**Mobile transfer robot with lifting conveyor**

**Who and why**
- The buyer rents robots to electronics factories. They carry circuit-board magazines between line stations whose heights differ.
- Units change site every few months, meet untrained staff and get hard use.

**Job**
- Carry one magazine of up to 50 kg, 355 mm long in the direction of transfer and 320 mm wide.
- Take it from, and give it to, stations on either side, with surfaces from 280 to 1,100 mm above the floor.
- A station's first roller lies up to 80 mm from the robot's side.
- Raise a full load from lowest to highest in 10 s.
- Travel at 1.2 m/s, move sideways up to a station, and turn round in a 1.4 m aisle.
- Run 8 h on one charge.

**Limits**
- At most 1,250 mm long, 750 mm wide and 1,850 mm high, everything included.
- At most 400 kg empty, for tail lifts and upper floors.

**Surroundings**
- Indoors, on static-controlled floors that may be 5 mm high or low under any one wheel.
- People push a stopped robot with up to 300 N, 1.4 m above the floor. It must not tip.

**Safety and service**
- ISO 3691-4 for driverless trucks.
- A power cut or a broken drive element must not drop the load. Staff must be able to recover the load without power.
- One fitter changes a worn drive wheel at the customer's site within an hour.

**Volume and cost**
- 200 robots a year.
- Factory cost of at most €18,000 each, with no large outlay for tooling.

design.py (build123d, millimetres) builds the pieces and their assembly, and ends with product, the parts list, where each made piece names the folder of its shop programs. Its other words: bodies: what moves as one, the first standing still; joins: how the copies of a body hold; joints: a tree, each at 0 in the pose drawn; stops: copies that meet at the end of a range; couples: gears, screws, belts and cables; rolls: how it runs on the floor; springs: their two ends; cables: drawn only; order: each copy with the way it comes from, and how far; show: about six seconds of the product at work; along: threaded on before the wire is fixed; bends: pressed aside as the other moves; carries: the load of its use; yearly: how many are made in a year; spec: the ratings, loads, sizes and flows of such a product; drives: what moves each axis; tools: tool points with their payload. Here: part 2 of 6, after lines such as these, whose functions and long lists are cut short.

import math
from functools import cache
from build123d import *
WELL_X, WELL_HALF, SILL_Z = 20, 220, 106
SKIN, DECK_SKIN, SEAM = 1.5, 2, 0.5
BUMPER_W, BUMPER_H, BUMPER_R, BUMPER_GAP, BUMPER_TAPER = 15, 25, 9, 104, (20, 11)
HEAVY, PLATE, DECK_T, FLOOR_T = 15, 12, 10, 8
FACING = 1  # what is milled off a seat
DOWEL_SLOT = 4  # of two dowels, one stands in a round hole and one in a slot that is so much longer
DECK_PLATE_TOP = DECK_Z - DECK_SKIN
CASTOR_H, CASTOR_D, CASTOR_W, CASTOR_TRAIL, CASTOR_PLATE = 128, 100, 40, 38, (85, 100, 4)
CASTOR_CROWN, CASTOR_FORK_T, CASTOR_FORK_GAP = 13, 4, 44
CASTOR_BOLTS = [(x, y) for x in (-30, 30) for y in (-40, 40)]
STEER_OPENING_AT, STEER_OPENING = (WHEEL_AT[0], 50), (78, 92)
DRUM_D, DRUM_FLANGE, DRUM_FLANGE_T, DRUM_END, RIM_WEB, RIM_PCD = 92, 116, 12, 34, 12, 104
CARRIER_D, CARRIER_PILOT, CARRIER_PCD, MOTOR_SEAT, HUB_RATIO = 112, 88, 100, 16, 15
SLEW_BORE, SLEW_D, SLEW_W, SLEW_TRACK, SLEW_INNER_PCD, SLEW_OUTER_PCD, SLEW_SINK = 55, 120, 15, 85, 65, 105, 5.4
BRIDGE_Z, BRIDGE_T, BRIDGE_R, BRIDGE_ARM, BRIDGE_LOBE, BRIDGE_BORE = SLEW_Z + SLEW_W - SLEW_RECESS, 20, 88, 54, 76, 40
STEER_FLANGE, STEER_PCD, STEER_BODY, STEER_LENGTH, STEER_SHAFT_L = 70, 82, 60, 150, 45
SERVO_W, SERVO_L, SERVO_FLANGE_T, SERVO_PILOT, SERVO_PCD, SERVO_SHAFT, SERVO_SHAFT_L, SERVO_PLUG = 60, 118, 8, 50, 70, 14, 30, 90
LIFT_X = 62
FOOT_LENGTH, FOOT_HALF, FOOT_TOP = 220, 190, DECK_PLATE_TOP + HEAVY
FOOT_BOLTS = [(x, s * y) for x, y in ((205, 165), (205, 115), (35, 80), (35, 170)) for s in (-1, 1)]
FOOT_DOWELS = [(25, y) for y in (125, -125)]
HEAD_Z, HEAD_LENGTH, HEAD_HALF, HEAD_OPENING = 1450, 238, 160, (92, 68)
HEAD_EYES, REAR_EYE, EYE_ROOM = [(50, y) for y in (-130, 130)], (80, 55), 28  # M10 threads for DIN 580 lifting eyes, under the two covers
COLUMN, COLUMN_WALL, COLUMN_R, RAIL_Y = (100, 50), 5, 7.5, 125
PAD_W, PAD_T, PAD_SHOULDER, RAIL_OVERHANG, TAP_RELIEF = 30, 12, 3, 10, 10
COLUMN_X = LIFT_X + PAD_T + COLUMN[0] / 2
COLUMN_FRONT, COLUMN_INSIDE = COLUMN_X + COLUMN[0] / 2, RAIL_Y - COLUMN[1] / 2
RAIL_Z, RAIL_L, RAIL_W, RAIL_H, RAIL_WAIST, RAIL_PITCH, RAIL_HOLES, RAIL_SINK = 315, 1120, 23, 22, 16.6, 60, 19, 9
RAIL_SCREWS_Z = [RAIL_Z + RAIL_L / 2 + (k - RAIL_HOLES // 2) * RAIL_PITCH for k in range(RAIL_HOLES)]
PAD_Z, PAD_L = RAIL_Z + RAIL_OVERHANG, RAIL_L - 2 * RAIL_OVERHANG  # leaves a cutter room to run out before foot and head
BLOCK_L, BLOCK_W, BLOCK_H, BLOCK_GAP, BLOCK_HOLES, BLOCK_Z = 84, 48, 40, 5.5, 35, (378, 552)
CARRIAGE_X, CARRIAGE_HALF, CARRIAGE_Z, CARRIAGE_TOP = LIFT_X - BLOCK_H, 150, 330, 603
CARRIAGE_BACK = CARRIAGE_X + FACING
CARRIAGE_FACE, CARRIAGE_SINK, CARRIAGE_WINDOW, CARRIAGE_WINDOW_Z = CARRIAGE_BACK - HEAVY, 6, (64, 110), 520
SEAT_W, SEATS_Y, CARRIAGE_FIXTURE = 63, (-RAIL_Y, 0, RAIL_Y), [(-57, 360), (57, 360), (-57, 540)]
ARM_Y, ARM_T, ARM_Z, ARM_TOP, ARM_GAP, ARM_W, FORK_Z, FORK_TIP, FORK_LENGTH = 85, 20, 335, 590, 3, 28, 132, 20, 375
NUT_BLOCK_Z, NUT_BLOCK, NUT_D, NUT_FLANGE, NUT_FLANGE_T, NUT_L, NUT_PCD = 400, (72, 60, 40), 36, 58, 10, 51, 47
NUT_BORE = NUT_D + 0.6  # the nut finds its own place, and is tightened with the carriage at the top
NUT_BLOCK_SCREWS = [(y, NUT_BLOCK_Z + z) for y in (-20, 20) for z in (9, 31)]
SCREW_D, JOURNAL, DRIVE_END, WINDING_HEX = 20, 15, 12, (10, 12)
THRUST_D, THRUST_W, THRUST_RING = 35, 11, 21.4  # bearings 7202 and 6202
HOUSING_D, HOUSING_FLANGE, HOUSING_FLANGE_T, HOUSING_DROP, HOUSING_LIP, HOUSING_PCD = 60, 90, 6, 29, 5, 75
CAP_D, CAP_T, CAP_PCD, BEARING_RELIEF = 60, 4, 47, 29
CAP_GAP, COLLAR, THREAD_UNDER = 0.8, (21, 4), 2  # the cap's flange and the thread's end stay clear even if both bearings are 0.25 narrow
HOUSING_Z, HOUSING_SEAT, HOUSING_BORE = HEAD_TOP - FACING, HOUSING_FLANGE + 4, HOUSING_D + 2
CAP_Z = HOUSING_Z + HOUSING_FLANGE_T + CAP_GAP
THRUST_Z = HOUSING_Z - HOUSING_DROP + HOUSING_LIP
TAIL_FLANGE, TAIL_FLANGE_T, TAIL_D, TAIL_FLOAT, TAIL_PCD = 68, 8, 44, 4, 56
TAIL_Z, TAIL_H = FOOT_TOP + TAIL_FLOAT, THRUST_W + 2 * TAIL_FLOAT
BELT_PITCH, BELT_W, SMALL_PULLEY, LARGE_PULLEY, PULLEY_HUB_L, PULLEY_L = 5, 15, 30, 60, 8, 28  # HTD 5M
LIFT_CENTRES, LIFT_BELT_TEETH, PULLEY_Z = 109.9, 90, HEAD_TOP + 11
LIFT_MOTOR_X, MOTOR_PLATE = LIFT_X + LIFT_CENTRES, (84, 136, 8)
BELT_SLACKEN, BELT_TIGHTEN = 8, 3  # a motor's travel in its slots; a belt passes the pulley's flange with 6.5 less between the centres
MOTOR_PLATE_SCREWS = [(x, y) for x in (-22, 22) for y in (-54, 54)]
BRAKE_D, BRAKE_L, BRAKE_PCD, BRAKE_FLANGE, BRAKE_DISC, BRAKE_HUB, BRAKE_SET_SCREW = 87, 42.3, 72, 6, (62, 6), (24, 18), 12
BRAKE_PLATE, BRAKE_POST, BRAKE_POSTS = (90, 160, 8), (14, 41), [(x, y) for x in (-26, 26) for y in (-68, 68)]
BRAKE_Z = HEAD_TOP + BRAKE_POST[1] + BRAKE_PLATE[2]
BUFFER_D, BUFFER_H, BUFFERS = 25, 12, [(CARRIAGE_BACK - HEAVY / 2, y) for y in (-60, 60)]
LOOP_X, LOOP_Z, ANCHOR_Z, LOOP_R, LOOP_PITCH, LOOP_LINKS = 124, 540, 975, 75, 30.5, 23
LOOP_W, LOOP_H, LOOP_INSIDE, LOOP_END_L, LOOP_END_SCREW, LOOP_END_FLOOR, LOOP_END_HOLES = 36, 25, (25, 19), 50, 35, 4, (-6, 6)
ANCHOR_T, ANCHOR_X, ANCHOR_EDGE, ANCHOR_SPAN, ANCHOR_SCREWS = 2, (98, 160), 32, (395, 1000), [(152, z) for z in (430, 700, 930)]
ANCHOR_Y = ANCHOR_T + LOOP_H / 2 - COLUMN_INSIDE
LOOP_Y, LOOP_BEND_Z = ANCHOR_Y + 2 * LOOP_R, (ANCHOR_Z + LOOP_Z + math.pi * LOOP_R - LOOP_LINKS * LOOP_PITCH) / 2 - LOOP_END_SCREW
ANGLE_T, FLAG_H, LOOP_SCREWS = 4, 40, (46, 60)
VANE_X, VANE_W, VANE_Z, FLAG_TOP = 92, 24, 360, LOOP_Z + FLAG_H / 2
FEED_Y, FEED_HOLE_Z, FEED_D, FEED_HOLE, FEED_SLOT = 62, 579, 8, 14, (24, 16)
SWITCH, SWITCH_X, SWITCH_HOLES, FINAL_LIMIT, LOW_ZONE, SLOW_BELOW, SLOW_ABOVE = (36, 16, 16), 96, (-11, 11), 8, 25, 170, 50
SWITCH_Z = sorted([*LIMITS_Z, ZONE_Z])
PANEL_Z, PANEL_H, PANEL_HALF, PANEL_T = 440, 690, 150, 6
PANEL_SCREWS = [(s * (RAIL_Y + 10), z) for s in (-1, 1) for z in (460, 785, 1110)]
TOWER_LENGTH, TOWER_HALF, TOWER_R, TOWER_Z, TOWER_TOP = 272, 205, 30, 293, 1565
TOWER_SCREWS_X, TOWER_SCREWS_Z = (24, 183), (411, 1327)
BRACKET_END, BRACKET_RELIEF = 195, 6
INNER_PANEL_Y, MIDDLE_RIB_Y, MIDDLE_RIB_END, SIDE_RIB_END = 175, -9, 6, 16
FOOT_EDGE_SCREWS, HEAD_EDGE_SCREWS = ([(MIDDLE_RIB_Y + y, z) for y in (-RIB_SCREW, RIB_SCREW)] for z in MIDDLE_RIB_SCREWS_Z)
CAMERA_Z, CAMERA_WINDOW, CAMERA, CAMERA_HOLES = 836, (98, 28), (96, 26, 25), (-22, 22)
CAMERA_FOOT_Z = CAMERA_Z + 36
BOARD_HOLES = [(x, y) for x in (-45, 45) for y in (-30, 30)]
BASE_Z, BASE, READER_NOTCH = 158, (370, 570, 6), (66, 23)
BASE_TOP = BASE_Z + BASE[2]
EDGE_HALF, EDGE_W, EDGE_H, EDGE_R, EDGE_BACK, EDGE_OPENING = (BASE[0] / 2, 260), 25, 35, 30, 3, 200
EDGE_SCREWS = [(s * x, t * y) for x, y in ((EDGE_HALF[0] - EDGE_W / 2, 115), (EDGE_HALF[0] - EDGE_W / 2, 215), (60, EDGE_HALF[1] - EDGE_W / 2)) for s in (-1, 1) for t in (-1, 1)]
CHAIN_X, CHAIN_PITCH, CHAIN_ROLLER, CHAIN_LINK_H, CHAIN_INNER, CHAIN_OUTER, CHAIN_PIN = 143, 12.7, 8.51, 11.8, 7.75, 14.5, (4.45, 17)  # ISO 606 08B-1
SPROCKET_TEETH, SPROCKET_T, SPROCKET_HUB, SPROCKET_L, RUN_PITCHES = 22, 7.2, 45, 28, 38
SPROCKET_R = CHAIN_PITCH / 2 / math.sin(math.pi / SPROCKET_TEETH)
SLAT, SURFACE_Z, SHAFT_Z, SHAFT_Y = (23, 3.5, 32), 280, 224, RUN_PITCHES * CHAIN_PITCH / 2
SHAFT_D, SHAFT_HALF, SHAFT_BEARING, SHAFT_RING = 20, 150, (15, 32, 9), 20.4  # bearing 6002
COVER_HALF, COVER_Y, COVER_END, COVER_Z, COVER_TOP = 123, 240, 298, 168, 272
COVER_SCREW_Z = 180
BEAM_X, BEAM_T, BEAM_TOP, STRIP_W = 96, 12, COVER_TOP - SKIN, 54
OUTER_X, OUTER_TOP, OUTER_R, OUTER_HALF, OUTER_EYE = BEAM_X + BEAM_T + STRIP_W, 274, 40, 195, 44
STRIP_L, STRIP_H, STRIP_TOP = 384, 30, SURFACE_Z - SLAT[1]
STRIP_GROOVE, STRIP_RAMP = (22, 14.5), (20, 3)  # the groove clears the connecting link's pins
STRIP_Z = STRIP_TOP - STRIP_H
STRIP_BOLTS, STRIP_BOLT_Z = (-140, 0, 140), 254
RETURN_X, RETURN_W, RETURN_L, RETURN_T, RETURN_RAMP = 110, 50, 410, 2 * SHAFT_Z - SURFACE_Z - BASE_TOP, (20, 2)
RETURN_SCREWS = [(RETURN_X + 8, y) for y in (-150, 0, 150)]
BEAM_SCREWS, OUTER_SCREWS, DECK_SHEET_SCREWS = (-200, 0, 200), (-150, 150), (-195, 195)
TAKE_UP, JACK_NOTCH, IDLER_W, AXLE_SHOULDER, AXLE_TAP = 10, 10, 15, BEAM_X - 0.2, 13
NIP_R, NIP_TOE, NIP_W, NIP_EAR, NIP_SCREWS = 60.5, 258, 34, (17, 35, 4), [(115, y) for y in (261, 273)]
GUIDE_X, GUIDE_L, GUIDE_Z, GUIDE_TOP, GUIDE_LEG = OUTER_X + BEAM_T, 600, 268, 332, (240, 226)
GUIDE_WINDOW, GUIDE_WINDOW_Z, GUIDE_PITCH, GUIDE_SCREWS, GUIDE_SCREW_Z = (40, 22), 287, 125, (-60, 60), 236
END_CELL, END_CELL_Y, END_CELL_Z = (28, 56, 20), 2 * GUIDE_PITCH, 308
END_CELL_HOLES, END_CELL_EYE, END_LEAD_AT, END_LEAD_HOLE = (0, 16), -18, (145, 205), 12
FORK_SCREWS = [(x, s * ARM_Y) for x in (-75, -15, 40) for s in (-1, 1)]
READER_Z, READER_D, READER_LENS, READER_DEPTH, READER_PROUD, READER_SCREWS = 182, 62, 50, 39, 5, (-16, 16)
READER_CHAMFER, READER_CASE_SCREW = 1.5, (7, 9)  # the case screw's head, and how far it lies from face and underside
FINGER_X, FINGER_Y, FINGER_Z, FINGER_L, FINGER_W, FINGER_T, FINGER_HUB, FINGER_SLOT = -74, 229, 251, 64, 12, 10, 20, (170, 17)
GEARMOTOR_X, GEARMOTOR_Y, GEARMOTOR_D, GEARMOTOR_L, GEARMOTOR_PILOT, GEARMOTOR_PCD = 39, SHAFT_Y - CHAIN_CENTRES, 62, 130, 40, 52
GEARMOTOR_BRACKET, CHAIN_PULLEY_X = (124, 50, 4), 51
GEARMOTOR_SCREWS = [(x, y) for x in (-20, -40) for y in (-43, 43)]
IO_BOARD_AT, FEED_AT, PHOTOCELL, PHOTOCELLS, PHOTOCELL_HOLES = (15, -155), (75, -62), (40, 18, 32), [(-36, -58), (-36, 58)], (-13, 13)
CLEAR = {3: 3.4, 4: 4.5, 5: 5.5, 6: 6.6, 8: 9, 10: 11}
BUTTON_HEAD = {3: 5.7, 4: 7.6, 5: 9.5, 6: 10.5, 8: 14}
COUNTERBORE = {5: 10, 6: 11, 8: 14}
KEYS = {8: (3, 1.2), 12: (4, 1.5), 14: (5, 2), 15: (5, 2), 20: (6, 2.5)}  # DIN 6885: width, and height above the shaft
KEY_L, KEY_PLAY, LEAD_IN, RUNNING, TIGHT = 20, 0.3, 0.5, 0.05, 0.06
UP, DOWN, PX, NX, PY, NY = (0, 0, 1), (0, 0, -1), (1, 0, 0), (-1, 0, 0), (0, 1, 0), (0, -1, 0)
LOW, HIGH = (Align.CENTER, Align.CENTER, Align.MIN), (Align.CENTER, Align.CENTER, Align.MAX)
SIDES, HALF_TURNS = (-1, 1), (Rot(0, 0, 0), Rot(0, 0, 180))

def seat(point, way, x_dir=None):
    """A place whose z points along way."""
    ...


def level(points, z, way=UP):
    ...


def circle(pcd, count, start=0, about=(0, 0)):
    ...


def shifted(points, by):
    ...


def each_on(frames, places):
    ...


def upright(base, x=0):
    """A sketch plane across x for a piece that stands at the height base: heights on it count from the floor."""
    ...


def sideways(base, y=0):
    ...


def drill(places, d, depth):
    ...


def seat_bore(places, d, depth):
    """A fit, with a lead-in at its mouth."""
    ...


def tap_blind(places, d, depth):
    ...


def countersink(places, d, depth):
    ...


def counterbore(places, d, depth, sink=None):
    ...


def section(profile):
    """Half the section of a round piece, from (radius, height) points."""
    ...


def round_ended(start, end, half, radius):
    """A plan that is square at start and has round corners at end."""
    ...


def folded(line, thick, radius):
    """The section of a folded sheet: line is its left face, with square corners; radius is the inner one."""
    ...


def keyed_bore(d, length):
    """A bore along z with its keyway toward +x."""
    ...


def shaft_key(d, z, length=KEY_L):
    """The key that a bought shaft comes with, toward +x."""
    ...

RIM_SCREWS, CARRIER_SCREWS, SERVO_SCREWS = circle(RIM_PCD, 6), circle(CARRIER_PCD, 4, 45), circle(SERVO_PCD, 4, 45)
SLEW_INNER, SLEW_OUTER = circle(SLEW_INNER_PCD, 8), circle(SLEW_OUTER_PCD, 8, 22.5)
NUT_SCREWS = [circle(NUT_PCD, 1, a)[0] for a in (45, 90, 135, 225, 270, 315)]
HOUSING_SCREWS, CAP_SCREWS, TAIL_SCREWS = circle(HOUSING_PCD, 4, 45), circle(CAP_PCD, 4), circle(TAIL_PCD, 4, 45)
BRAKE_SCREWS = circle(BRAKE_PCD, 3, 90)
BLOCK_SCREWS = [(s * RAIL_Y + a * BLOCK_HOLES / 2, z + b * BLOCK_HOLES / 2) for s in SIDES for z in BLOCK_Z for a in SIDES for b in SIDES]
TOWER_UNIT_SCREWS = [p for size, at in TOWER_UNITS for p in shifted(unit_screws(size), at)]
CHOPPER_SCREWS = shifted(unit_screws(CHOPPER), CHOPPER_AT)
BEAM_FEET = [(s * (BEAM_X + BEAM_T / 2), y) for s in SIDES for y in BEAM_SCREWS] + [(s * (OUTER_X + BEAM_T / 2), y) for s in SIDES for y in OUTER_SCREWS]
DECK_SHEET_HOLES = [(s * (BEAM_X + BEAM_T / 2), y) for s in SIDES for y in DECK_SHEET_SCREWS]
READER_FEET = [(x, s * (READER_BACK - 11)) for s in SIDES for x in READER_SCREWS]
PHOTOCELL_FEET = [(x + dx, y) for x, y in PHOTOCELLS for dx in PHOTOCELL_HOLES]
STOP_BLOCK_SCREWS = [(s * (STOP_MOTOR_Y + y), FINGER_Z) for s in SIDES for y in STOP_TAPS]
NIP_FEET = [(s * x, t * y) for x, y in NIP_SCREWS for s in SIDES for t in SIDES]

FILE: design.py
def make_hub_drum():
    half, r = DRUM_FLANGE_T / 2, DRUM_D / 2 - 0.02
    with BuildPart() as drum:
        revolve(section([(0, -DRUM_END), (r - 2, -DRUM_END), (r, 2 - DRUM_END), (r, -half), (DRUM_FLANGE / 2, -half), (DRUM_FLANGE / 2, half), (35.1, half), (35.1, -26.2), (0, -26.2)]), Axis.Z)
        drill(level(RIM_SCREWS, half), 5, DRUM_FLANGE_T)
    return drum.part


def make_hub_sun():
    with BuildPart() as sun:
        with Locations((0, 0, -26)):
            Cylinder(12, 38, align=LOW)
        keyed_bore(SERVO_SHAFT, 38)
        with Locations((0, 0, -26)):
            Cylinder(12, 26 + MOTOR_SEAT - SERVO_SHAFT_L, align=LOW)
    return sun.part


@cache
def make_servo():
    """Flange face on z = 0, body below, plug toward +x."""
    with BuildPart() as motor:
        Box(SERVO_W, SERVO_W, SERVO_L - 18, align=HIGH)
        Cylinder(39, SERVO_L, align=HIGH, mode=Mode.INTERSECT)
        with Locations(*[(s * SERVO_W / 2, t * SERVO_W / 2, -SERVO_FLANGE_T) for s in SIDES for t in SIDES]):
            Cylinder(13, SERVO_L, align=HIGH, mode=Mode.SUBTRACT)
        Cylinder(25, SERVO_L, align=HIGH)  # encoder cap
        Cylinder(SERVO_PILOT / 2 - 0.01, 3, align=LOW)
        with Locations((SERVO_W / 2 + 6, 0, -SERVO_PLUG)):
            Box(12, 24, 18)
        drill(level(SERVO_SCREWS, 0), CLEAR[5], SERVO_FLANGE_T)
        drill([Pos(0, 0, 3)], SERVO_SHAFT + 0.2, 33.2)
    return motor.part


def keyed_shaft(length):
    with BuildPart() as shaft:
        with Locations((0, 0, length)):
            Cylinder(SERVO_SHAFT / 2, length + 30, align=HIGH)
        chamfer(shaft.edges().sort_by(Axis.Z)[-1], LEAD_IN)
        shaft_key(SERVO_SHAFT, length - 2 - KEY_L / 2)
    return shaft.part


@cache
def make_servo_shaft():
    return keyed_shaft(SERVO_SHAFT_L)


def make_steering_motor():
    with BuildPart() as motor:
        with BuildSketch():
            RectangleRounded(STEER_FLANGE, STEER_FLANGE, 5)
        extrude(amount=-SERVO_FLANGE_T)
        Cylinder(STEER_BODY / 2, 68, align=HIGH)
        with BuildSketch():
            RectangleRounded(40, 40, 5)
        extrude(amount=10 - STEER_LENGTH)
        Box(20, 14, STEER_LENGTH, align=HIGH)  # plug
        Cylinder(SERVO_PILOT / 2 - 0.01, 6, align=LOW)
        drill(level(circle(STEER_PCD, 4, 45), 0), CLEAR[5], SERVO_FLANGE_T)
        drill([Pos(0, 0, 6)], SERVO_SHAFT + 0.2, 36.2)
    return motor.part


def make_steering_shaft():
    with BuildPart() as shaft:
        add(keyed_shaft(STEER_SHAFT_L))
        shaft_key(SERVO_SHAFT, STEER_SHAFT_L - 2 - KEY_L)
    return shaft.part


def make_slew_outer_ring():
    with BuildPart() as ring:
        Cylinder(SLEW_D / 2, SLEW_W, align=LOW)
        chamfer(ring.edges().filter_by(GeomType.CIRCLE), 0.7)
        Hole(SLEW_TRACK / 2 + 0.1)
        drill(level(SLEW_OUTER, 0, DOWN), CLEAR[5], SLEW_W)
        drill(level(SLEW_OUTER, 0, DOWN), 9.5, SLEW_SINK)
    return ring.part


def make_slew_inner_ring():
    with BuildPart() as ring:
        Cylinder(SLEW_TRACK / 2, SLEW_W, align=LOW)
        seat_bore([seat((0, 0, 0), DOWN)], SLEW_BORE, SLEW_W)
        drill(level(SLEW_INNER, SLEW_W), 5, SLEW_W)
    return ring.part


def make_home_switch():
    with BuildPart() as switch:
        Cylinder(6, 36, align=LOW)
        with BuildSketch(Plane.XY.offset(BRIDGE_T)):
            RegularPolygon(8.5, 6, major_radius=False)
        extrude(amount=4)
    return switch.part


def make_castor_plate():
    with BuildPart() as plate:
        with BuildSketch():
            RectangleRounded(*CASTOR_PLATE[:2], 7)
        extrude(amount=-CASTOR_PLATE[2])
        Cylinder(29, 8, align=HIGH)  # upper race
        Cylinder(6, CASTOR_CROWN + CASTOR_FORK_T + 0.5, align=HIGH)  # king pin
        with Locations((0, 0, -CASTOR_CROWN - CASTOR_FORK_T - 0.2)):
            Cylinder(9, 3, align=HIGH)
        drill(level(CASTOR_BOLTS, 0), CLEAR[8], CASTOR_PLATE[2])
    return plate.part


CASTOR_AXLE = seat((-CASTOR_TRAIL, 0, CASTOR_D / 2 - CASTOR_H), PY)


def make_castor_fork():
    axle = CASTOR_D / 2 - CASTOR_H
    with BuildPart() as fork:
        with BuildSketch(Plane.XZ):
            Polygon((32, -CASTOR_CROWN), (-32, -CASTOR_CROWN), (-CASTOR_TRAIL - 13, axle), (-CASTOR_TRAIL - 7, axle - 12), (-CASTOR_TRAIL + 9, axle - 12), (32, -23), align=None)
        extrude(amount=CASTOR_FORK_GAP / 2 + CASTOR_FORK_T, both=True)
        with Locations((0, 0, -CASTOR_CROWN - CASTOR_FORK_T)):
            Box(2 * CASTOR_D, CASTOR_FORK_GAP, CASTOR_D, align=HIGH, mode=Mode.SUBTRACT)
        with Locations((0, 0, -CASTOR_CROWN)):
            Cylinder(32, 4.9, align=LOW)  # lower race
        Hole(6.1, 20)
        with Locations(CASTOR_AXLE):
            Cylinder(5, 62)
    return fork.part


def make_castor_wheel():
    with BuildPart() as wheel:
        Cylinder(CASTOR_D / 2, CASTOR_W)
        fillet(wheel.edges().filter_by(GeomType.CIRCLE), 5)
        drill([seat((0, 0, s * CASTOR_W / 2), (0, 0, s)) for s in SIDES], 0.7 * CASTOR_D, 9)
        Cylinder(11, 43.6)
        Hole(5.1)
    return wheel.part


# ================================================================ mast and lift
def make_mast_foot():
    with BuildPart() as foot:
        with BuildSketch():
            add(round_ended(SKIN, FOOT_LENGTH, FOOT_HALF, 15))
            with Locations(STEER_OPENING_AT):
                RectangleRounded(STEER_OPENING[0], STEER_OPENING[1] - 4, 6, mode=Mode.SUBTRACT)
            with Locations(FOOT_DOWELS[1]):
                SlotCenterToCenter(DOWEL_SLOT, 8, rotation=90, mode=Mode.SUBTRACT)
        extrude(amount=HEAVY)
        drill(level(FOOT_BOLTS, HEAVY), CLEAR[10], HEAVY)
        drill(level(FOOT_DOWELS[:1], HEAVY), 8, HEAVY)
        drill(level(BUFFERS, HEAVY), 6, HEAVY)
        drill(level(shifted(TAIL_SCREWS, (LIFT_X, 0)), HEAVY), 5, HEAVY)
        tap_blind([seat((SKIN, y, z - DECK_PLATE_TOP), NX) for y, z in FOOT_EDGE_SCREWS], 5, 10)
    return foot.part


def make_mast_head():
    """The thrust housing floats in its bore: it is shimmed square to the rails, and tightened with the carriage at the top."""
    with BuildPart() as head:
        with BuildSketch():
            add(round_ended(SKIN, HEAD_LENGTH, HEAD_HALF, 30))
            with Locations((LIFT_MOTOR_X + BELT_TIGHTEN, 0)):
                RectangleRounded(*HEAD_OPENING, 4, mode=Mode.SUBTRACT)
        extrude(amount=HEAVY)
        drill(level([(COLUMN_X, s * RAIL_Y) for s in SIDES], HEAVY), 22, HEAVY)  # vents of the columns
        drill(level([(LIFT_X, 0)], HEAVY), HOUSING_SEAT, FACING)
        seat_bore(level([(LIFT_X, 0)], HEAVY - FACING), HOUSING_BORE, HEAVY)
        drill(level(BUFFERS + shifted(HOUSING_SCREWS + BRAKE_POSTS, (LIFT_X, 0)) + shifted(MOTOR_PLATE_SCREWS, (LIFT_MOTOR_X, 0)), HEAVY), 6, HEAVY)
        drill(level(HEAD_EYES, HEAVY), 10, HEAVY)
        tap_blind([seat((SKIN, y, z - HEAD_Z), NX) for y, z in HEAD_EDGE_SCREWS], 5, 10)
    return head.part


def column(side, inner_holes, d):
    with BuildPart() as tube:
        with BuildSketch():
            RectangleRounded(*COLUMN, COLUMN_R)
            RectangleRounded(COLUMN[0] - 2 * COLUMN_WALL, COLUMN[1] - 2 * COLUMN_WALL, COLUMN_R - COLUMN_WALL, mode=Mode.SUBTRACT)
        extrude(amount=HEAD_Z - FOOT_TOP)
        drill([seat((COLUMN[0] / 2, y - side * RAIL_Y, z - FOOT_TOP), PX) for y, z in PANEL_SCREWS if y * side > 0], 5, COLUMN_WALL)
        drill([seat((x - COLUMN_X, -side * COLUMN[1] / 2, z - FOOT_TOP), (0, -side, 0)) for x, z in inner_holes], d, COLUMN_WALL)
        drill([seat((-COLUMN[0] / 2, 0, z - FOOT_TOP), NX) for z in RAIL_SCREWS_Z], TAP_RELIEF, COLUMN_WALL)  # drill and tap run out here, behind the pad
    return tube.part


def make_switch_column():
    return column(1, [(SWITCH_X + x, z) for x in SWITCH_HOLES for z in SWITCH_Z], 4)


def make_anchor_column():
    with BuildPart() as tube:
        add(column(-1, ANCHOR_SCREWS + [(LOOP_X + x, ANCHOR_Z) for x in LOOP_END_HOLES], 5))
        drill([seat((x - COLUMN_X, -COLUMN[1] / 2, z - FOOT_TOP), NY) for x, z in CHOPPER_SCREWS], 4, COLUMN_WALL)
    return tube.part


def make_rail_pad():
    """The rail's seat lies on x = 0, against a shoulder."""
    with BuildPart() as pad:
        with Locations((PAD_T, 0, 0)):
            Box(PAD_T + PAD_SHOULDER, PAD_W, PAD_L, align=(Align.MAX, Align.CENTER, Align.MIN))
        with Locations((0, RAIL_W / 2, 0)):
            Box(PAD_SHOULDER, PAD_W, PAD_L, align=(Align.MAX, Align.MAX, Align.MIN), mode=Mode.SUBTRACT)
        drill([seat((0, 0, z - PAD_Z), NX) for z in RAIL_SCREWS_Z], 6, PAD_T)
    return pad.part


def make_shell_bracket():
    """Welded to a column's flank (y = 0); the tower shell and the inner panel are screwed to its edges."""
    flank = RAIL_Y + COLUMN[1] / 2
    reach, heel = TOWER_HALF - SKIN - flank, LIFT_X + PAD_T + COLUMN_R
    with BuildPart() as bracket:
        with BuildSketch():
            Polygon((SKIN, BRACKET_RELIEF), (heel - BRACKET_RELIEF, BRACKET_RELIEF), (heel, 0), (COLUMN_FRONT - COLUMN_R, 0), (BRACKET_END, reach / 2), (BRACKET_END, reach), (SKIN, reach), align=None)
        extrude(amount=HEAVY / 2, both=True)
        tap_blind([seat((x, reach, 0), PY) for x in TOWER_SCREWS_X], 8, 13)
        tap_blind([seat((SKIN, INNER_PANEL_Y - flank, 0), NX)], 5, 10)
    return bracket.part


def rail_section(play):
    w, n, h = RAIL_W / 2 + play, RAIL_WAIST / 2 + play, RAIL_H
    half = [(play, w), (-0.45 * h, w), (-0.58 * h, n), (-0.68 * h, n), (-0.8 * h, w), (-h - play, w)]
    with BuildSketch() as outline:
        Polygon(*half, *[(x, -y) for x, y in half[::-1]], align=None)
    return outline.sketch


@cache
def make_rail():
    places = [seat((-RAIL_H, 0, z - RAIL_Z), NX) for z in RAIL_SCREWS_Z]
    with BuildPart() as rail:
        extrude(rail_section(0), RAIL_L, dir=UP)
        drill(places, 7, RAIL_H)
        drill(places, COUNTERBORE[6], RAIL_SINK)
    return rail.part


BLOCK_TAPS = [seat((-BLOCK_H, a * BLOCK_HOLES / 2, b * BLOCK_HOLES / 2), NX) for a in SIDES for b in SIDES]


@cache
def make_rail_block():
    with BuildPart() as block:
        with Locations((-BLOCK_GAP, 0, 0)):
            Box(BLOCK_H - BLOCK_GAP, BLOCK_W, 58, align=(Align.MAX, Align.CENTER, Align.CENTER))
            Box(BLOCK_H - BLOCK_GAP - 2, BLOCK_W - 2, BLOCK_L, align=(Align.MAX, Align.CENTER, Align.CENTER))  # end caps and wipers
        extrude(rail_section(0.08), BLOCK_L, both=True, mode=Mode.SUBTRACT)
        drill(BLOCK_TAPS, 6, 8.5)
    return block.part


def make_carriage_plate():
    """The seats of the rail blocks and of the nut block lie in one plane."""
    face, height = (lambda points: [seat((0, y, z - CARRIAGE_Z), NX) for y, z in points]), CARRIAGE_TOP - CARRIAGE_Z
    with BuildPart() as plate:
        Box(HEAVY, 2 * CARRIAGE_HALF, height, align=(Align.MIN, Align.CENTER, Align.MIN))
        fillet(plate.edges().filter_by(Axis.X), 6)
        with BuildSketch(upright(CARRIAGE_Z)):
            with Locations((0, CARRIAGE_WINDOW_Z)):
                RectangleRounded(*CARRIAGE_WINDOW, 15)
            with Locations((FEED_Y, FEED_HOLE_Z)):
                SlotOverall(*FEED_SLOT, rotation=90)
        extrude(amount=HEAVY, mode=Mode.SUBTRACT)
        with Locations(*[(HEAVY, y, 0) for y in SEATS_Y]):
            Box(FACING, SEAT_W, height, align=(Align.MAX, Align.CENTER, Align.MIN), mode=Mode.SUBTRACT)
        counterbore(face(BLOCK_SCREWS + NUT_BLOCK_SCREWS), 6, HEAVY, CARRIAGE_SINK)
        drill(face([(y, LOOP_Z) for y in LOOP_SCREWS] + CARRIAGE_FIXTURE), 5, HEAVY)
    return plate.part


def make_fork_arm():
    """Leaves the tower by a slot, drops into the well and passes under the conveyor."""
    back, front = -ARM_GAP, -ARM_GAP - ARM_W
    with BuildPart() as arm:
        with BuildSketch(sideways(FORK_Z)) as outline:
            Polygon((CARRIAGE_FACE, ARM_Z), (CARRIAGE_FACE, ARM_TOP), (back - 8, ARM_TOP), (front, ARM_TOP - 90), (front, BASE_Z), (-FORK_LENGTH, BASE_Z),
                    (-FORK_LENGTH, BASE_Z - FORK_TIP), (-FORK_LENGTH / 3, FORK_Z), (back, FORK_Z), (back, ARM_Z), align=None)
            fillet(outline.vertices().sort_by_distance((front, BASE_Z, 0))[0], 3.5)
            fillet(outline.vertices().sort_by_distance((back, FORK_Z, 0))[0], 12)
        extrude(amount=ARM_T / 2, both=True)
        tap_blind(level({(-WELL_HALF - x, 0) for x, _ in FORK_SCREWS}, BASE_Z - FORK_Z), 8, 13)
    return arm.part


def make_nut_block():
    length, width, height = NUT_BLOCK
    with BuildPart() as block:
        with Locations((-BLOCK_H, 0, 0)):
            Box(length, width, height, align=(Align.MIN, Align.CENTER, Align.MIN))
        seat_bore([Pos(0, 0, height)], NUT_BORE, height)
        tap_blind(level(NUT_SCREWS, height), 6, 12)
        tap_blind([seat((-BLOCK_H, y, z - NUT_BLOCK_Z), NX) for y, z in NUT_BLOCK_SCREWS], 6, 15)
    return block.part


SCREW_Z = TAIL_Z + THRUST_W
THRUST_TOP = THRUST_Z + 2 * THRUST_W
LOCK_NUT_Z, LOCK_NUT_H = THRUST_TOP + COLLAR[1], 8


def make_ball_screw():
    r, j, e = SCREW_D / 2, JOURNAL / 2, DRIVE_END / 2
    top, step, end = THRUST_Z - SCREW_Z, PULLEY_Z - SCREW_Z, BRAKE_Z + BRAKE_FLANGE + BRAKE_HUB[1] + 3 - SCREW_Z
    with BuildPart() as screw:
        revolve(section([(0, -THRUST_W - 1), (j - LEAD_IN, -THRUST_W - 1), (j, -THRUST_W - LEAD_IN), (j, 0), (r, 0), (r, top), (j, top), (j, step), (e, step),
                         (e, end - LEAD_IN), (e - LEAD_IN, end), (0, end)]), Axis.Z)
        shaft_key(DRIVE_END, step + KEY_L / 2 + 0.5)
        shaft_key(DRIVE_END, end - 2 - KEY_L / 2)
        with BuildSketch(Plane.XY.offset(end - LEAD_IN)):  # 8 N m here wind the load up or down through both closed brakes
            RegularPolygon(WINDING_HEX[0] / 2, 6, major_radius=False)
        extrude(amount=WINDING_HEX[1] + LEAD_IN)
    return screw.part


def make_ball_nut():
    with BuildPart() as nut:
        Cylinder(NUT_FLANGE / 2, NUT_FLANGE_T, align=LOW)
        Box(44, NUT_FLANGE, NUT_FLANGE_T, align=LOW, mode=Mode.INTERSECT)
        Cylinder(NUT_D / 2 - 0.01, NUT_L - NUT_FLANGE_T, align=HIGH)
        chamfer(nut.edges().sort_by(Axis.Z)[0], 0.8)
        Hole(SCREW_D / 2 + 0.1)
        drill(level(NUT_SCREWS, NUT_FLANGE_T), CLEAR[6], NUT_FLANGE_T)
    return nut.part


def thrust_housing_profile():
    r, bore, relief, floor = (HOUSING_D - RUNNING) / 2, THRUST_D / 2, BEARING_RELIEF / 2, HOUSING_LIP - HOUSING_DROP
    return [(relief, -HOUSING_DROP), (r - 1, -HOUSING_DROP), (r, 1 - HOUSING_DROP), (r, 0), (HOUSING_FLANGE / 2, 0), (HOUSING_FLANGE / 2, HOUSING_FLANGE_T),
            (bore + LEAD_IN, HOUSING_FLANGE_T), (bore, HOUSING_FLANGE_T - LEAD_IN), (bore, floor), (relief, floor)]


def make_thrust_housing():
    with BuildPart() as housing:
        revolve(section(thrust_housing_profile()), Axis.Z)
        drill(level(HOUSING_SCREWS, HOUSING_FLANGE_T), CLEAR[6], HOUSING_FLANGE_T)
        tap_blind(level(CAP_SCREWS, HOUSING_FLANGE_T), 4, 10)
    return housing.part


def thrust_cap_profile():
    r, bore, low = (THRUST_D - 0.2) / 2, BEARING_RELIEF / 2, THRUST_TOP - CAP_Z
    return [(bore, low), (r - LEAD_IN, low), (r, low + LEAD_IN), (r, 0), (CAP_D / 2, 0), (CAP_D / 2, CAP_T), (bore, CAP_T)]


def make_thrust_cap():
    """Its spigot clamps the outer rings; its flange stands clear of the housing."""
    with BuildPart() as cap:
        revolve(section(thrust_cap_profile()), Axis.Z)
        countersink(level(CAP_SCREWS, CAP_T), 4, CAP_T)
    return cap.part


def collar_profile():
    (d, height), bore = COLLAR, JOURNAL / 2 + 0.1
    return [(bore, 0), (d / 2, 0), (d / 2, height), (bore, height)]


def make_thrust_collar():
    """Lies between the lock nut and the inner rings, and covers the thread's run-out."""
    with BuildPart() as collar:
        revolve(section(collar_profile()), Axis.Z)
    return collar.part


def tail_housing_profile():
    """The bearing slides in a plain bore, which takes up the welded mast's length."""
    bore = THRUST_D / 2
    return [(bore + LEAD_IN, 0), (TAIL_FLANGE / 2, 0), (TAIL_FLANGE / 2, TAIL_FLANGE_T), (TAIL_D / 2, TAIL_FLANGE_T), (TAIL_D / 2, TAIL_H - LEAD_IN), (TAIL_D / 2 - LEAD_IN, TAIL_H),
            (bore + 1, TAIL_H), (bore, TAIL_H - 1), (bore, LEAD_IN)]


def make_tail_housing():
    with BuildPart() as housing:
        revolve(section(tail_housing_profile()), Axis.Z)
        drill(level(TAIL_SCREWS, TAIL_FLANGE_T), CLEAR[6], TAIL_FLANGE_T)  # floats on its M5 screws, which are tightened with the carriage at the bottom
    return housing.part


def make_lock_nut():
    with BuildPart() as nut:
        revolve(section([(JOURNAL / 2, 0), (10.5, 0), (12.5, 1), (12.5, LOCK_NUT_H), (JOURNAL / 2, LOCK_NUT_H)]), Axis.Z)
        with PolarLocations(12.5, 4):
            Box(3, 4, 2 * LOCK_NUT_H, mode=Mode.SUBTRACT)
    return nut.part

def make_motor_plate():
    length, width, thick = MOTOR_PLATE
    with BuildPart() as plate:
        with BuildSketch():
            RectangleRounded(length, width, 8)
            with Locations(*shifted(MOTOR_PLATE_SCREWS, ((BELT_SLACKEN - BELT_TIGHTEN) / 2, 0))):
                SlotCenterToCenter(BELT_SLACKEN + BELT_TIGHTEN, CLEAR[6], mode=Mode.SUBTRACT)
        extrude(amount=thick)
        drill([Pos(0, 0, thick)], SERVO_PILOT + 0.3, thick)
        drill(level(SERVO_SCREWS, thick), 5, thick)
    return plate.part


@cache
def make_pulley(teeth, bore, hub):
    """The hub's end lies on z = 0; key, set screw and a groove point along +x."""
    r = teeth * BELT_PITCH / (2 * math.pi) - 0.57
    with BuildPart() as pulley:
        with BuildSketch(Plane.XY.offset(PULLEY_HUB_L)):
            Circle(r)
            with PolarLocations(r - 0.6, teeth):
                Circle(1.6, mode=Mode.SUBTRACT)
        extrude(amount=PULLEY_L - PULLEY_HUB_L)
        with Locations((0, 0, PULLEY_HUB_L), (0, 0, PULLEY_L - 1.5)):
            Cylinder(r + 2.2, 1.5, align=LOW)
        Cylinder(hub / 2, PULLEY_HUB_L, align=LOW)
        keyed_bore(bore, PULLEY_L)
        drill([seat((hub / 2, 0, PULLEY_HUB_L / 2), PX)], 5, (hub - bore) / 2)
    return pulley.part


def make_belt(teeth, first, second, centres):
    """Round two pulleys at x = 0 and x = centres, with a tooth at the far side of the first."""
    r1, r2 = (n * BELT_PITCH / (2 * math.pi) for n in (first, second))
    slant = math.asin((r1 - r2) / centres)
    run, wrap1 = centres * math.cos(slant), r1 * (math.pi / 2 + slant)

    def point(s, out):
        if s < wrap1:
            return Vector(r1 + out, 0).rotate(Axis.Z, 180 - math.degrees(s / r1))
        if s < wrap1 + run:
            return Vector(s - wrap1, r1 + out).rotate(Axis.Z, -math.degrees(slant))
        return Vector(centres, 0) + Vector(0, r2 + out).rotate(Axis.Z, -math.degrees(slant + (s - wrap1 - run) / r2))

    def loop(out):
        a, b = (tuple(Vector(0, r + out).rotate(Axis.Z, -math.degrees(slant)) + Vector(x, 0))[:2] for r, x in ((r1, 0), (r2, centres)))
        c, d = (b[0], -b[1]), (a[0], -a[1])
        return Face(Wire([Edge.make_line(a, b), Edge.make_three_point_arc(b, (centres + r2 + out, 0), c), Edge.make_line(c, d), Edge.make_three_point_arc(d, (-r1 - out, 0), a)]))

    half = [point(k * BELT_PITCH, -1.1) for k in range(teeth // 2 + 1)]
    with BuildPart() as belt:
        with BuildSketch():
            add(loop(1.2))
            add(loop(-0.55), mode=Mode.SUBTRACT)
            with Locations(*half, *[(p.X, -p.Y) for p in half if p.Y > 1]):
                Circle(1.4)
        extrude(amount=BELT_W / 2, both=True)
    return belt.part


def post_profile():
    (d, height), bore = BRAKE_POST, CLEAR[6] / 2
    return [(bore, 0), (d / 2, 0), (d / 2, height), (bore, height)]


def make_brake_post():
    with BuildPart() as post:
        revolve(section(post_profile()), Axis.Z)
    return post.part


def make_brake_plate():
    length, width, thick = BRAKE_PLATE
    with BuildPart() as plate:
        with BuildSketch():
            RectangleRounded(length, width, 12)
        extrude(amount=thick)
        drill([Pos(0, 0, thick)], BRAKE_HUB[0] + 6, thick)
        drill(level(BRAKE_POSTS, thick), CLEAR[6], thick)
        drill(level(BRAKE_SCREWS, thick), 4, thick)
    return plate.part


def make_lift_brake():
    """Its springs clamp the disc between armature and flange, until the coil is fed."""
    with BuildPart() as brake:
        Cylinder(BRAKE_D / 2, BRAKE_L, align=LOW)
        chamfer(brake.edges().sort_by(Axis.Z)[-1], 1)
        with Locations((0, 0, BRAKE_FLANGE)):
            Cylinder(BRAKE_D / 2, BRAKE_DISC[1], align=LOW, mode=Mode.SUBTRACT)
        with Locations(*BRAKE_SCREWS):
            Cylinder(4, BRAKE_L / 2, align=LOW)  # spacer sleeves
        Hole(BRAKE_HUB[0] / 2 + 0.5)
        drill(level(BRAKE_SCREWS, BRAKE_L), CLEAR[4], BRAKE_L)
    return brake.part


def splined(play):
    with BuildSketch() as outline:
        Circle(BRAKE_HUB[0] / 2 + play)
        with PolarLocations(BRAKE_HUB[0] / 2, 6, 30):
            Rectangle(4 - 2 * play, 4 - 2 * play, mode=Mode.SUBTRACT)
    return outline.sketch


def make_brake_disc():
    d, room = BRAKE_DISC
    with BuildPart() as disc:
        with BuildSketch(Plane.XY.offset(0.1)):
            Circle(d / 2)
            add(splined(RUNNING), mode=Mode.SUBTRACT)
        extrude(amount=room - 0.2)
    return disc.part


def make_brake_hub():
    d, length = BRAKE_HUB
    with BuildPart() as hub:
        extrude(splined(0), length)
        keyed_bore(DRIVE_END, length)
        drill([seat((d / 2, 0, BRAKE_SET_SCREW), PX)], 4, (d - DRIVE_END) / 2)
    return hub.part


def make_buffer():
    with BuildPart() as buffer:
        Cylinder(BUFFER_D / 2, BUFFER_H, align=LOW)
        fillet(buffer.edges().sort_by(Axis.Z)[-1], 2)
        Cylinder(3, 12, align=HIGH)
    return buffer.part


def make_loop_arm():
    """Screwed to the carriage's back. It carries the energy chain's moving end, and its flank with the vane below is the switches' flag."""
    inside, tip = LOOP_Y + LOOP_H / 2, LOOP_X + LOOP_W / 2
    with BuildPart() as arm:
        with BuildSketch():
            add(folded([(CARRIAGE_BACK, LOOP_SCREWS[0] - 8), (CARRIAGE_BACK, inside + ANGLE_T), (tip, inside + ANGLE_T)], ANGLE_T, ANGLE_T))
        extrude(amount=FLAG_H / 2, both=True)
        with BuildSketch(sideways(LOOP_Z, inside + ANGLE_T)):
            with Locations((VANE_X, VANE_Z)):
                Rectangle(VANE_W, LOOP_Z - VANE_Z, align=(Align.CENTER, Align.MIN))
        extrude(amount=ANGLE_T)
        drill([seat((CARRIAGE_BACK, y, 0), NX) for y in LOOP_SCREWS], CLEAR[5], ANGLE_T)
        drill([seat((LOOP_X + x, inside, 0), NY) for x in LOOP_END_HOLES], 5, ANGLE_T)
    return arm.part


def make_loop_anchor():
    """The energy chain's fixed strand lies on its flange; its web keeps the loop off the screw and the nut."""
    (web, tip), (bottom, top) = ANCHOR_X, ANCHOR_SPAN
    holes = ANCHOR_SCREWS + [(LOOP_X + x, ANCHOR_Z) for x in LOOP_END_HOLES]
    with BuildPart() as anchor:
        with BuildSketch():
            add(folded([(tip, -COLUMN_INSIDE), (web, -COLUMN_INSIDE), (web, ANCHOR_EDGE)], ANCHOR_T, ANCHOR_T))
        extrude(amount=top - bottom)
        drill([seat((x, -COLUMN_INSIDE, z - bottom), NY) for x, z in holes], CLEAR[5], ANCHOR_T)
    return anchor.part


def make_energy_chain():
    """Across x, in the mast's own y and z: two bands of side links, and two cross bars on every link."""
    drop = ANCHOR_Z - LOOP_END_SCREW - LOOP_BEND_Z

    def pivot(s):
        bent = min(max(s - drop, 0), math.pi * LOOP_R)
        return Vector(ANCHOR_Y + LOOP_R, LOOP_BEND_Z + abs(s - drop - bent)) + Vector(-LOOP_R, 0).rotate(Axis.Z, math.degrees(bent / LOOP_R))

    pivots = [pivot(k * LOOP_PITCH) for k in range(LOOP_LINKS + 1)]
    links = [Location((p + q) / 2, (0, 0, math.degrees(math.atan2(q.Y - p.Y, q.X - p.X)))) for p, q in zip(pivots, pivots[1:])]
    width, height = LOOP_INSIDE
    with BuildPart() as chain:
        with BuildSketch(Plane.YZ):
            with Locations(*pivots):
                Circle(LOOP_H / 2)
            with Locations(*links):
                Rectangle(LOOP_PITCH, LOOP_H - 1)
        extrude(amount=LOOP_W / 2, both=True)
        Box(width, 4 * LOOP_R, 2 * ANCHOR_Z, mode=Mode.SUBTRACT)
        with BuildSketch(Plane.YZ):
            with Locations(*links):
                Rectangle(LOOP_PITCH / 2, LOOP_H - 1)
                Rectangle(LOOP_PITCH, height, mode=Mode.SUBTRACT)
        extrude(amount=width / 2, both=True)
    return chain.part


def make_chain_end():
    """Its two cheeks grip the energy chain's last link, whose pivot lies on the x axis; the floor, at -y, takes the screws and the lead's tie."""
    with BuildPart() as end:
        with Locations((0, 0, LOOP_END_L)):
            Box(LOOP_W + 4, LOOP_H, LOOP_END_L + 6, align=HIGH)
        with Locations((0, LOOP_END_FLOOR, 0)):
            Box(LOOP_INSIDE[0], LOOP_H, LOOP_END_L, align=LOW, mode=Mode.SUBTRACT)
        Box(LOOP_W, LOOP_H, LOOP_END_L, mode=Mode.SUBTRACT)
        drill([seat((x, -LOOP_H / 2, LOOP_END_SCREW), NY) for x in LOOP_END_HOLES], CLEAR[5], LOOP_END_FLOOR)
    return end.part


def make_limit_switch():
    with BuildPart() as switch:
        Box(*SWITCH, align=LOW)
        chamfer(switch.edges().group_by(Axis.Z)[-1], 1)
        drill(level([(x, 0) for x in SWITCH_HOLES], SWITCH[2]), CLEAR[4], SWITCH[2])
        drill(level([(x, 0) for x in SWITCH_HOLES], SWITCH[2]), 8, 6)
    return switch.part


def make_electrical_panel():
    face = lambda points: [seat((0, y, z - PANEL_Z), NX) for y, z in points]
    with BuildPart() as panel:
        Box(PANEL_T, 2 * PANEL_HALF, PANEL_H, align=(Align.MIN, Align.CENTER, Align.MIN))
        fillet(panel.edges().filter_by(Axis.X), 6)
        drill(face(PANEL_SCREWS), CLEAR[5], PANEL_T)
        drill(face(TOWER_UNIT_SCREWS + [(y, CAMERA_FOOT_Z) for y in CAMERA_HOLES]), 4, PANEL_T)
    return panel.part


def make_camera_bracket():
    reach = TOWER_LENGTH - SEAM - CAMERA[2] - COLUMN_FRONT - PANEL_T
    rise = CAMERA_FOOT_Z - CAMERA_Z
    with BuildPart() as bracket:
        with BuildSketch(Plane.XZ):
            add(folded([(DECK_SKIN, rise + 9), (DECK_SKIN, rise / 2), (reach, rise / 2), (reach, -9)], DECK_SKIN, DECK_SKIN))
        extrude(amount=CAMERA_HOLES[1] + 10, both=True)
        drill([seat((0, y, rise), NX) for y in CAMERA_HOLES] + [seat((reach, y, 0), PX) for y in CAMERA_HOLES], CLEAR[4], DECK_SKIN)
    return bracket.part


# ================================================================ conveyor
def make_conveyor_base():
    length, width, thick = BASE
    with BuildPart() as base:
        with BuildSketch():
            RectangleRounded(length, width, 3)
            with Locations(*[(0, s * width / 2) for s in SIDES]):
                RectangleRounded(READER_NOTCH[0], 2 * READER_NOTCH[1], 3, mode=Mode.SUBTRACT)
        extrude(amount=thick)
        countersink(level(BEAM_FEET, 0, DOWN), 6, thick)
        drill(level(FORK_SCREWS, thick), CLEAR[8], thick)
        countersink(level(READER_FEET + PHOTOCELL_FEET, 0, DOWN), 4, thick)
        drill(level(shifted(GEARMOTOR_SCREWS, (GEARMOTOR_X, GEARMOTOR_Y)), thick), 5, thick)
        drill(level(shifted(BOARD_HOLES, IO_BOARD_AT), thick), 3, thick)
        drill(each_on(HALF_TURNS, level(RETURN_SCREWS, thick)) + level(NIP_FEET + EDGE_SCREWS, thick), 4, thick)
        drill(level([FEED_AT], thick), FEED_HOLE, thick)
    return base.part


def make_safety_edge():
    """Hangs round the rim of the conveyor's underside, lower than the forks, which enter by its opening; its back is screwed on through pockets"""
    half_x, half_y = EDGE_HALF
    with BuildPart() as edge:
        with BuildSketch():
            RectangleRounded(2 * half_x, 2 * half_y, EDGE_R)
            RectangleRounded(2 * (half_x - EDGE_W), 2 * (half_y - EDGE_W), EDGE_R - EDGE_W, mode=Mode.SUBTRACT)
        extrude(amount=-EDGE_H)
        fillet(edge.faces().sort_by(Axis.Z)[0].edges(), BUMPER_R)
        with Locations((-half_x, 0, 0)):
            Box(half_x, EDGE_OPENING, EDGE_H, align=HIGH, mode=Mode.SUBTRACT)
        noses = level(EDGE_SCREWS, -EDGE_H, DOWN)
        drill(noses, CLEAR[4], EDGE_H)
        drill(noses, BUTTON_HEAD[4] + 1, EDGE_H - EDGE_BACK)
    return edge.part


def make_nip_guard():
    """Fills the wedge between base and chain, and meets the slats square; its slot lets it follow the idler"""
    (length, width, thick), end, axis = NIP_EAR, BASE[1] / 2, SHAFT_Z - BASE_TOP
    (x, first), (_, last) = NIP_SCREWS
    with BuildPart() as guard:
        with BuildSketch(Plane.YZ.offset(CHAIN_X)):
            Polygon((NIP_TOE, 0), (end, 0), (SHAFT_Y, axis), (NIP_TOE, axis / 2), align=None)
            with Locations((SHAFT_Y, axis)):
                Circle(NIP_R, mode=Mode.SUBTRACT)
        extrude(amount=NIP_W / 2, both=True)
        with BuildSketch():
            with Locations((CHAIN_X - NIP_W / 2, end)):
                Rectangle(length, width, align=Align.MAX)
            with Locations((x, (first + last) / 2)):
                SlotCenterToCenter(last - first + TAKE_UP, CLEAR[4], rotation=90, mode=Mode.SUBTRACT)
        extrude(amount=thick)
    return guard.part


def make_mirrored_nip_guard():
    with BuildPart() as guard:
        add(make_nip_guard())
        mirror(about=Plane.YZ, mode=Mode.REPLACE)
    return guard.part


def make_right_beam():
    """Its inner face lies on x = 0; the drive shaft's bearing is at +y, the idler axle's slot at -y."""
    end, shaft_z, top = COVER_END - SKIN, SHAFT_Z - BASE_TOP, BEAM_TOP - BASE_TOP
    bore, seat_d, seat_w = SHAFT_BEARING
    with BuildPart() as beam:
        with BuildSketch(Plane.YZ) as outline:
            Rectangle(2 * end, top, align=(Align.CENTER, Align.MIN))
            fillet(outline.vertices().group_by(Axis.Y)[-1], BEAM_TOP - SHAFT_Z + SEAM)
            with Locations((-SHAFT_Y, shaft_z)):
                SlotCenterToCenter(TAKE_UP, bore + 0.3, mode=Mode.SUBTRACT)
            with Locations((-end, shaft_z)):
                Rectangle(2 * JACK_NOTCH, 12, mode=Mode.SUBTRACT)
            with Locations(*[(y, shaft_z - 14) for y in (-100, 100)]):
                RectangleRounded(130, 46, 12, mode=Mode.SUBTRACT)
        extrude(amount=BEAM_T)
        seat_bore([seat((0, SHAFT_Y, shaft_z), NX)], seat_d, seat_w)
        drill([seat((0, SHAFT_Y, shaft_z), NX)], seat_d - 4, BEAM_T)
        drill([seat((0, y, STRIP_BOLT_Z - BASE_TOP), NX) for y in STRIP_BOLTS], 6, BEAM_T)
        drill([seat((BEAM_T / 2, JACK_NOTCH - end, shaft_z), NY)], CLEAR[5], end - JACK_NOTCH - SHAFT_Y - TAKE_UP / 2)
        tap_blind(level([(BEAM_T / 2, y) for y in BEAM_SCREWS], 0, DOWN), 6, 12)
        tap_blind(level([(BEAM_T / 2, y) for y in DECK_SHEET_SCREWS], top), 4, 10)
        tap_blind([seat((BEAM_T / 2, s * end, COVER_SCREW_Z - BASE_TOP), (0, s, 0)) for s in SIDES], 5, 10)
    return beam.part


def make_left_beam():
    with BuildPart() as beam:
        add(make_right_beam())
        mirror(about=Plane.YZ, mode=Mode.REPLACE)
        drill([seat((0, y, z - BASE_TOP), PX) for y, z in STOP_BLOCK_SCREWS], CLEAR[6], BEAM_T)
    return beam.part


@cache
def make_outer_beam():
    outside = lambda points: [seat((BEAM_T, y, z - BASE_TOP), PX) for y, z in points]
    with BuildPart() as beam:
        with BuildSketch(upright(BASE_TOP)):
            with Locations((0, BASE_TOP)):
                Rectangle(2 * OUTER_HALF, OUTER_TOP - BASE_TOP, align=(Align.CENTER, Align.MIN))
            with Locations((0, SHAFT_Z)):
                SlotCenterToCenter(2 * SHAFT_Y, 2 * OUTER_R)
        extrude(amount=BEAM_T)
        drill(outside([(s * SHAFT_Y, SHAFT_Z) for s in SIDES]), OUTER_EYE, BEAM_T)
        countersink(outside([(y, STRIP_BOLT_Z) for y in STRIP_BOLTS]), 6, BEAM_T)
        drill(outside([(y, GUIDE_SCREW_Z) for y in GUIDE_SCREWS]), 6, BEAM_T)
        drill(outside([(s * END_LEAD_AT[0], END_LEAD_AT[1]) for s in SIDES]), END_LEAD_HOLE, BEAM_T)
        tap_blind(level([(BEAM_T / 2, y) for y in OUTER_SCREWS], 0, DOWN), 6, 12)
    return beam.part


def ramped(length, height, ramp):
    """The side of a strip that the slats run on to, from either end."""
    half = [(length / 2, 0), (length / 2, height - ramp[1]), (length / 2 - ramp[0], height)]
    with BuildSketch(Plane.YZ) as side:
        Polygon(*half, *[(-y, z) for y, z in half[::-1]], align=None)
    return side.sketch


def make_wear_strip():
    """Spaces the two beams; the slats slide on its top and the links run in its groove."""
    height, middle = STRIP_H, CHAIN_X - BEAM_X - BEAM_T
    with BuildPart() as strip:
        extrude(ramped(STRIP_L, height, STRIP_RAMP), STRIP_W, dir=PX)
        with Locations((middle, 0, height)):
            Box(STRIP_GROOVE[0], STRIP_L, STRIP_GROOVE[1], align=HIGH, mode=Mode.SUBTRACT)
        drill([seat((0, y, STRIP_BOLT_Z - STRIP_Z), NX) for y in STRIP_BOLTS], CLEAR[6], STRIP_W)
    return strip.part


def make_return_strip():
    """Carries a chain's lower run; its screws lie beside the slats."""
    with BuildPart() as strip:
        extrude(ramped(RETURN_L, RETURN_T, RETURN_RAMP), RETURN_W, dir=PX)
        drill(level(shifted(RETURN_SCREWS, (-RETURN_X, 0)), RETURN_T), CLEAR[4], RETURN_T)
    return strip.part


def make_guide():
    leg_w, leg_z = GUIDE_LEG
    with BuildPart() as guide:
        with BuildSketch(upright(leg_z)):
            with Locations((0, GUIDE_Z)):
                Rectangle(GUIDE_L, GUIDE_TOP - GUIDE_Z, align=(Align.CENTER, Align.MIN))
            with Locations((0, leg_z)):
                Rectangle(leg_w, GUIDE_Z - leg_z, align=(Align.CENTER, Align.MIN))
            with Locations((0, GUIDE_WINDOW_Z)), GridLocations(GUIDE_PITCH, 1, 5, 1):
                Rectangle(*GUIDE_WINDOW, mode=Mode.SUBTRACT)
        extrude(amount=BEAM_T)
        drill([seat((0, y, GUIDE_SCREW_Z - leg_z), NX) for y in GUIDE_SCREWS], CLEAR[6], BEAM_T)
        tap_blind([seat((BEAM_T, s * END_CELL_Y, END_CELL_Z + z - leg_z), PX) for s in SIDES for z in END_CELL_HOLES], 4, 6)
    return guide.part


K6, G6 = 0.01, -0.01  # the journals of the turning shaft and of the fixed axle


def shaft_profile(shoulder, fit):
    r, j = SHAFT_D / 2, (SHAFT_BEARING[0] + fit) / 2
    half = [(r, shoulder), (j, shoulder), (j, SHAFT_HALF - LEAD_IN), (j - LEAD_IN, SHAFT_HALF), (0, SHAFT_HALF)]
    return [(x, -z) for x, z in half[::-1]] + half


SPROCKET_KEY_X = CHAIN_X - 11
SHAFT_KEYS = [(SHAFT_BEARING[0], -SPROCKET_KEY_X), (SHAFT_BEARING[0], SPROCKET_KEY_X), (SHAFT_D, CHAIN_PULLEY_X + KEY_L / 2 + 0.5)]


def key_floor(d):
    return d / 2 + KEYS[d][1] - KEYS[d][0]


def make_drive_shaft():
    with BuildPart() as shaft:
        revolve(section(shaft_profile(BEAM_X, K6)), Axis.Z)
        for d, z in SHAFT_KEYS:
            with BuildSketch(Plane(origin=(key_floor(d), 0, z), x_dir=UP, z_dir=PX)):
                SlotOverall(KEY_L, KEYS[d][0])
            extrude(amount=d, mode=Mode.SUBTRACT)
    return shaft.part


def make_idler_axle():
    with BuildPart() as axle:
        revolve(section(shaft_profile(AXLE_SHOULDER, G6)), Axis.Z)
        tap_blind([seat((0, 0, s * SHAFT_HALF), (0, 0, s)) for s in SIDES], 6, AXLE_TAP)
        drill([seat((SHAFT_D / 2, 0, s * (BEAM_X + BEAM_T / 2)), PX) for s in SIDES], 5, SHAFT_D)
    return axle.part


def spacer_profile():
    bore, length = SHAFT_BEARING[0] / 2 + 0.1, CHAIN_X - IDLER_W / 2 - BEAM_X - BEAM_T
    return [(bore, 0), (SHAFT_D / 2, 0), (SHAFT_D / 2, length), (bore, length)]


def make_idler_spacer():
    with BuildPart() as spacer:
        revolve(section(spacer_profile()), Axis.Z)
    return spacer.part


def sprocket_outline():
    with BuildSketch() as teeth:
        Circle(SPROCKET_R + 2.6)
        with PolarLocations(SPROCKET_R, SPROCKET_TEETH):
            Circle(CHAIN_ROLLER / 2 + 0.05, mode=Mode.SUBTRACT)
            with Locations((3, 0)):
                Trapezoid(11.5, 6, 76, rotation=90, mode=Mode.SUBTRACT)
    return teeth.sketch


SPROCKET_SCREW_Z = CHAIN_X - SPROCKET_KEY_X + 3


@cache
def make_sprocket():
    with BuildPart() as sprocket:
        extrude(sprocket_outline(), SPROCKET_T / 2, both=True)
        Cylinder(SPROCKET_HUB / 2, SPROCKET_L - SPROCKET_T / 2, align=LOW)
        keyed_bore(SHAFT_BEARING[0], SPROCKET_L)
        drill([seat((SPROCKET_HUB / 2, 0, SPROCKET_SCREW_Z), PX)], 5, (SPROCKET_HUB - SHAFT_BEARING[0]) / 2)
    return sprocket.part


@cache
def make_idler_sprocket():
    with BuildPart() as sprocket:
        extrude(sprocket_outline(), SPROCKET_T / 2, both=True)
        Cylinder(SPROCKET_HUB / 2, IDLER_W - 3)
        Hole(11.1)
    return sprocket.part


def make_idler_race():
    with BuildPart() as race:
        Cylinder(11, IDLER_W)
        Hole(SHAFT_BEARING[0] / 2)
    return race.part


@cache
def make_plate_chain():
    """A closed loop along x: side links, rollers, and a slat on every outer link."""
    wrap_pitches = SPROCKET_TEETH // 2
    upper = [Vector(k * CHAIN_PITCH - SHAFT_Y, SPROCKET_R) for k in range(RUN_PITCHES)]
    upper += [Vector(SHAFT_Y, 0) + Vector(0, SPROCKET_R).rotate(Axis.Z, -180 * k / wrap_pitches) for k in range(wrap_pitches)]
    pins = upper + [-p for p in upper]
    links = [Location((p + q) / 2, (0, 0, math.degrees(math.atan2(q.Y - p.Y, q.X - p.X)))) for p, q in zip(pins[::2], pins[1::2])]
    length, thick, width = SLAT
    rise = SURFACE_Z - SHAFT_Z - SPROCKET_R
    with BuildPart() as chain:
        with BuildSketch():
            SlotCenterToCenter(2 * SHAFT_Y, 2 * SPROCKET_R + CHAIN_LINK_H - 2)
            SlotCenterToCenter(2 * SHAFT_Y, 2 * SPROCKET_R - CHAIN_LINK_H + 1, mode=Mode.SUBTRACT)
            with Locations(*links):
                Rectangle(CHAIN_PITCH + 4, rise - 1, align=(Align.CENTER, Align.MIN))
        extrude(amount=CHAIN_OUTER / 2, both=True)
        Box(4 * SHAFT_Y, 4 * SPROCKET_R, CHAIN_INNER, mode=Mode.SUBTRACT)
        with Locations(*pins):
            Cylinder(CHAIN_ROLLER / 2, CHAIN_INNER + 1)
            Cylinder(CHAIN_PIN[0] / 2, CHAIN_PIN[1])
        with Locations(*links), Locations((0, rise - thick / 2)):
            Box(length, thick, width)
    return chain.part


def make_end_cover():
    with BuildPart() as cover:
        with BuildSketch(upright(COVER_Z)):
            add(folded([(COVER_Y, COVER_TOP), (COVER_END, COVER_TOP), (COVER_END, COVER_Z)], SKIN, COVER_TOP - SHAFT_Z - SKIN))
        extrude(amount=COVER_HALF, both=True)
        with BuildSketch(sideways(COVER_Z, COVER_END)):
            with Locations((0, READER_Z - READER_D / 2)):
                SlotCenterToCenter(READER_D, READER_D + 1, rotation=90)
        extrude(amount=SKIN, mode=Mode.SUBTRACT)
        drill([seat((s * (BEAM_X + BEAM_T / 2), COVER_END, COVER_SCREW_Z - COVER_Z), PY) for s in SIDES], CLEAR[5], SKIN)
    return cover.part


def make_deck_sheet():
    with BuildPart() as sheet:
        with BuildSketch():
            Rectangle(2 * (BEAM_X + BEAM_T), 2 * (COVER_Y - SEAM))
            with Locations(*[(0, s * COVER_Y) for s in SIDES]):
                Rectangle(FINGER_SLOT[0], 2 * FINGER_SLOT[1], mode=Mode.SUBTRACT)
        extrude(amount=SKIN)
        drill(level(DECK_SHEET_HOLES, SKIN), CLEAR[4], SKIN)
        drill(level(PHOTOCELLS, SKIN), 16, SKIN)
    return sheet.part


def make_reader():
    """Code reader that finds the station: it looks along +y and stands on the conveyor's base."""
    r, foot = READER_D / 2, BASE_TOP - READER_Z
    with BuildPart() as reader:
        with BuildSketch(Plane.XZ):
            Circle(r)
            with Locations((0, -r + 8)):
                RectangleRounded(READER_D, 16, 4)
        extrude(amount=READER_DEPTH, dir=PY)
        head, inset = READER_CASE_SCREW
        case_screws = [seat((s * r, READER_DEPTH - inset, inset - r), (s, 0, 0)) for s in SIDES]
        drill(case_screws, head, 0.5)
        drill(case_screws, head / 3, 2.5)
        with Locations((0, 0, foot)):
            Box(50, 20, 10, align=(Align.CENTER, Align.MAX, Align.MIN))
        drill([seat((0, READER_DEPTH, 0), PY)], READER_LENS, 3)
        chamfer(reader.faces().sort_by(Axis.Y)[-1].inner_wires()[0].edges(), READER_CHAMFER)
        drill(level([(x, -11) for x in READER_SCREWS], foot, DOWN), 4, 8)
    return reader.part


def make_reader_glass():
    with BuildPart() as glass:
        Cylinder(READER_LENS / 2, 2.5, align=LOW)
    return glass.part
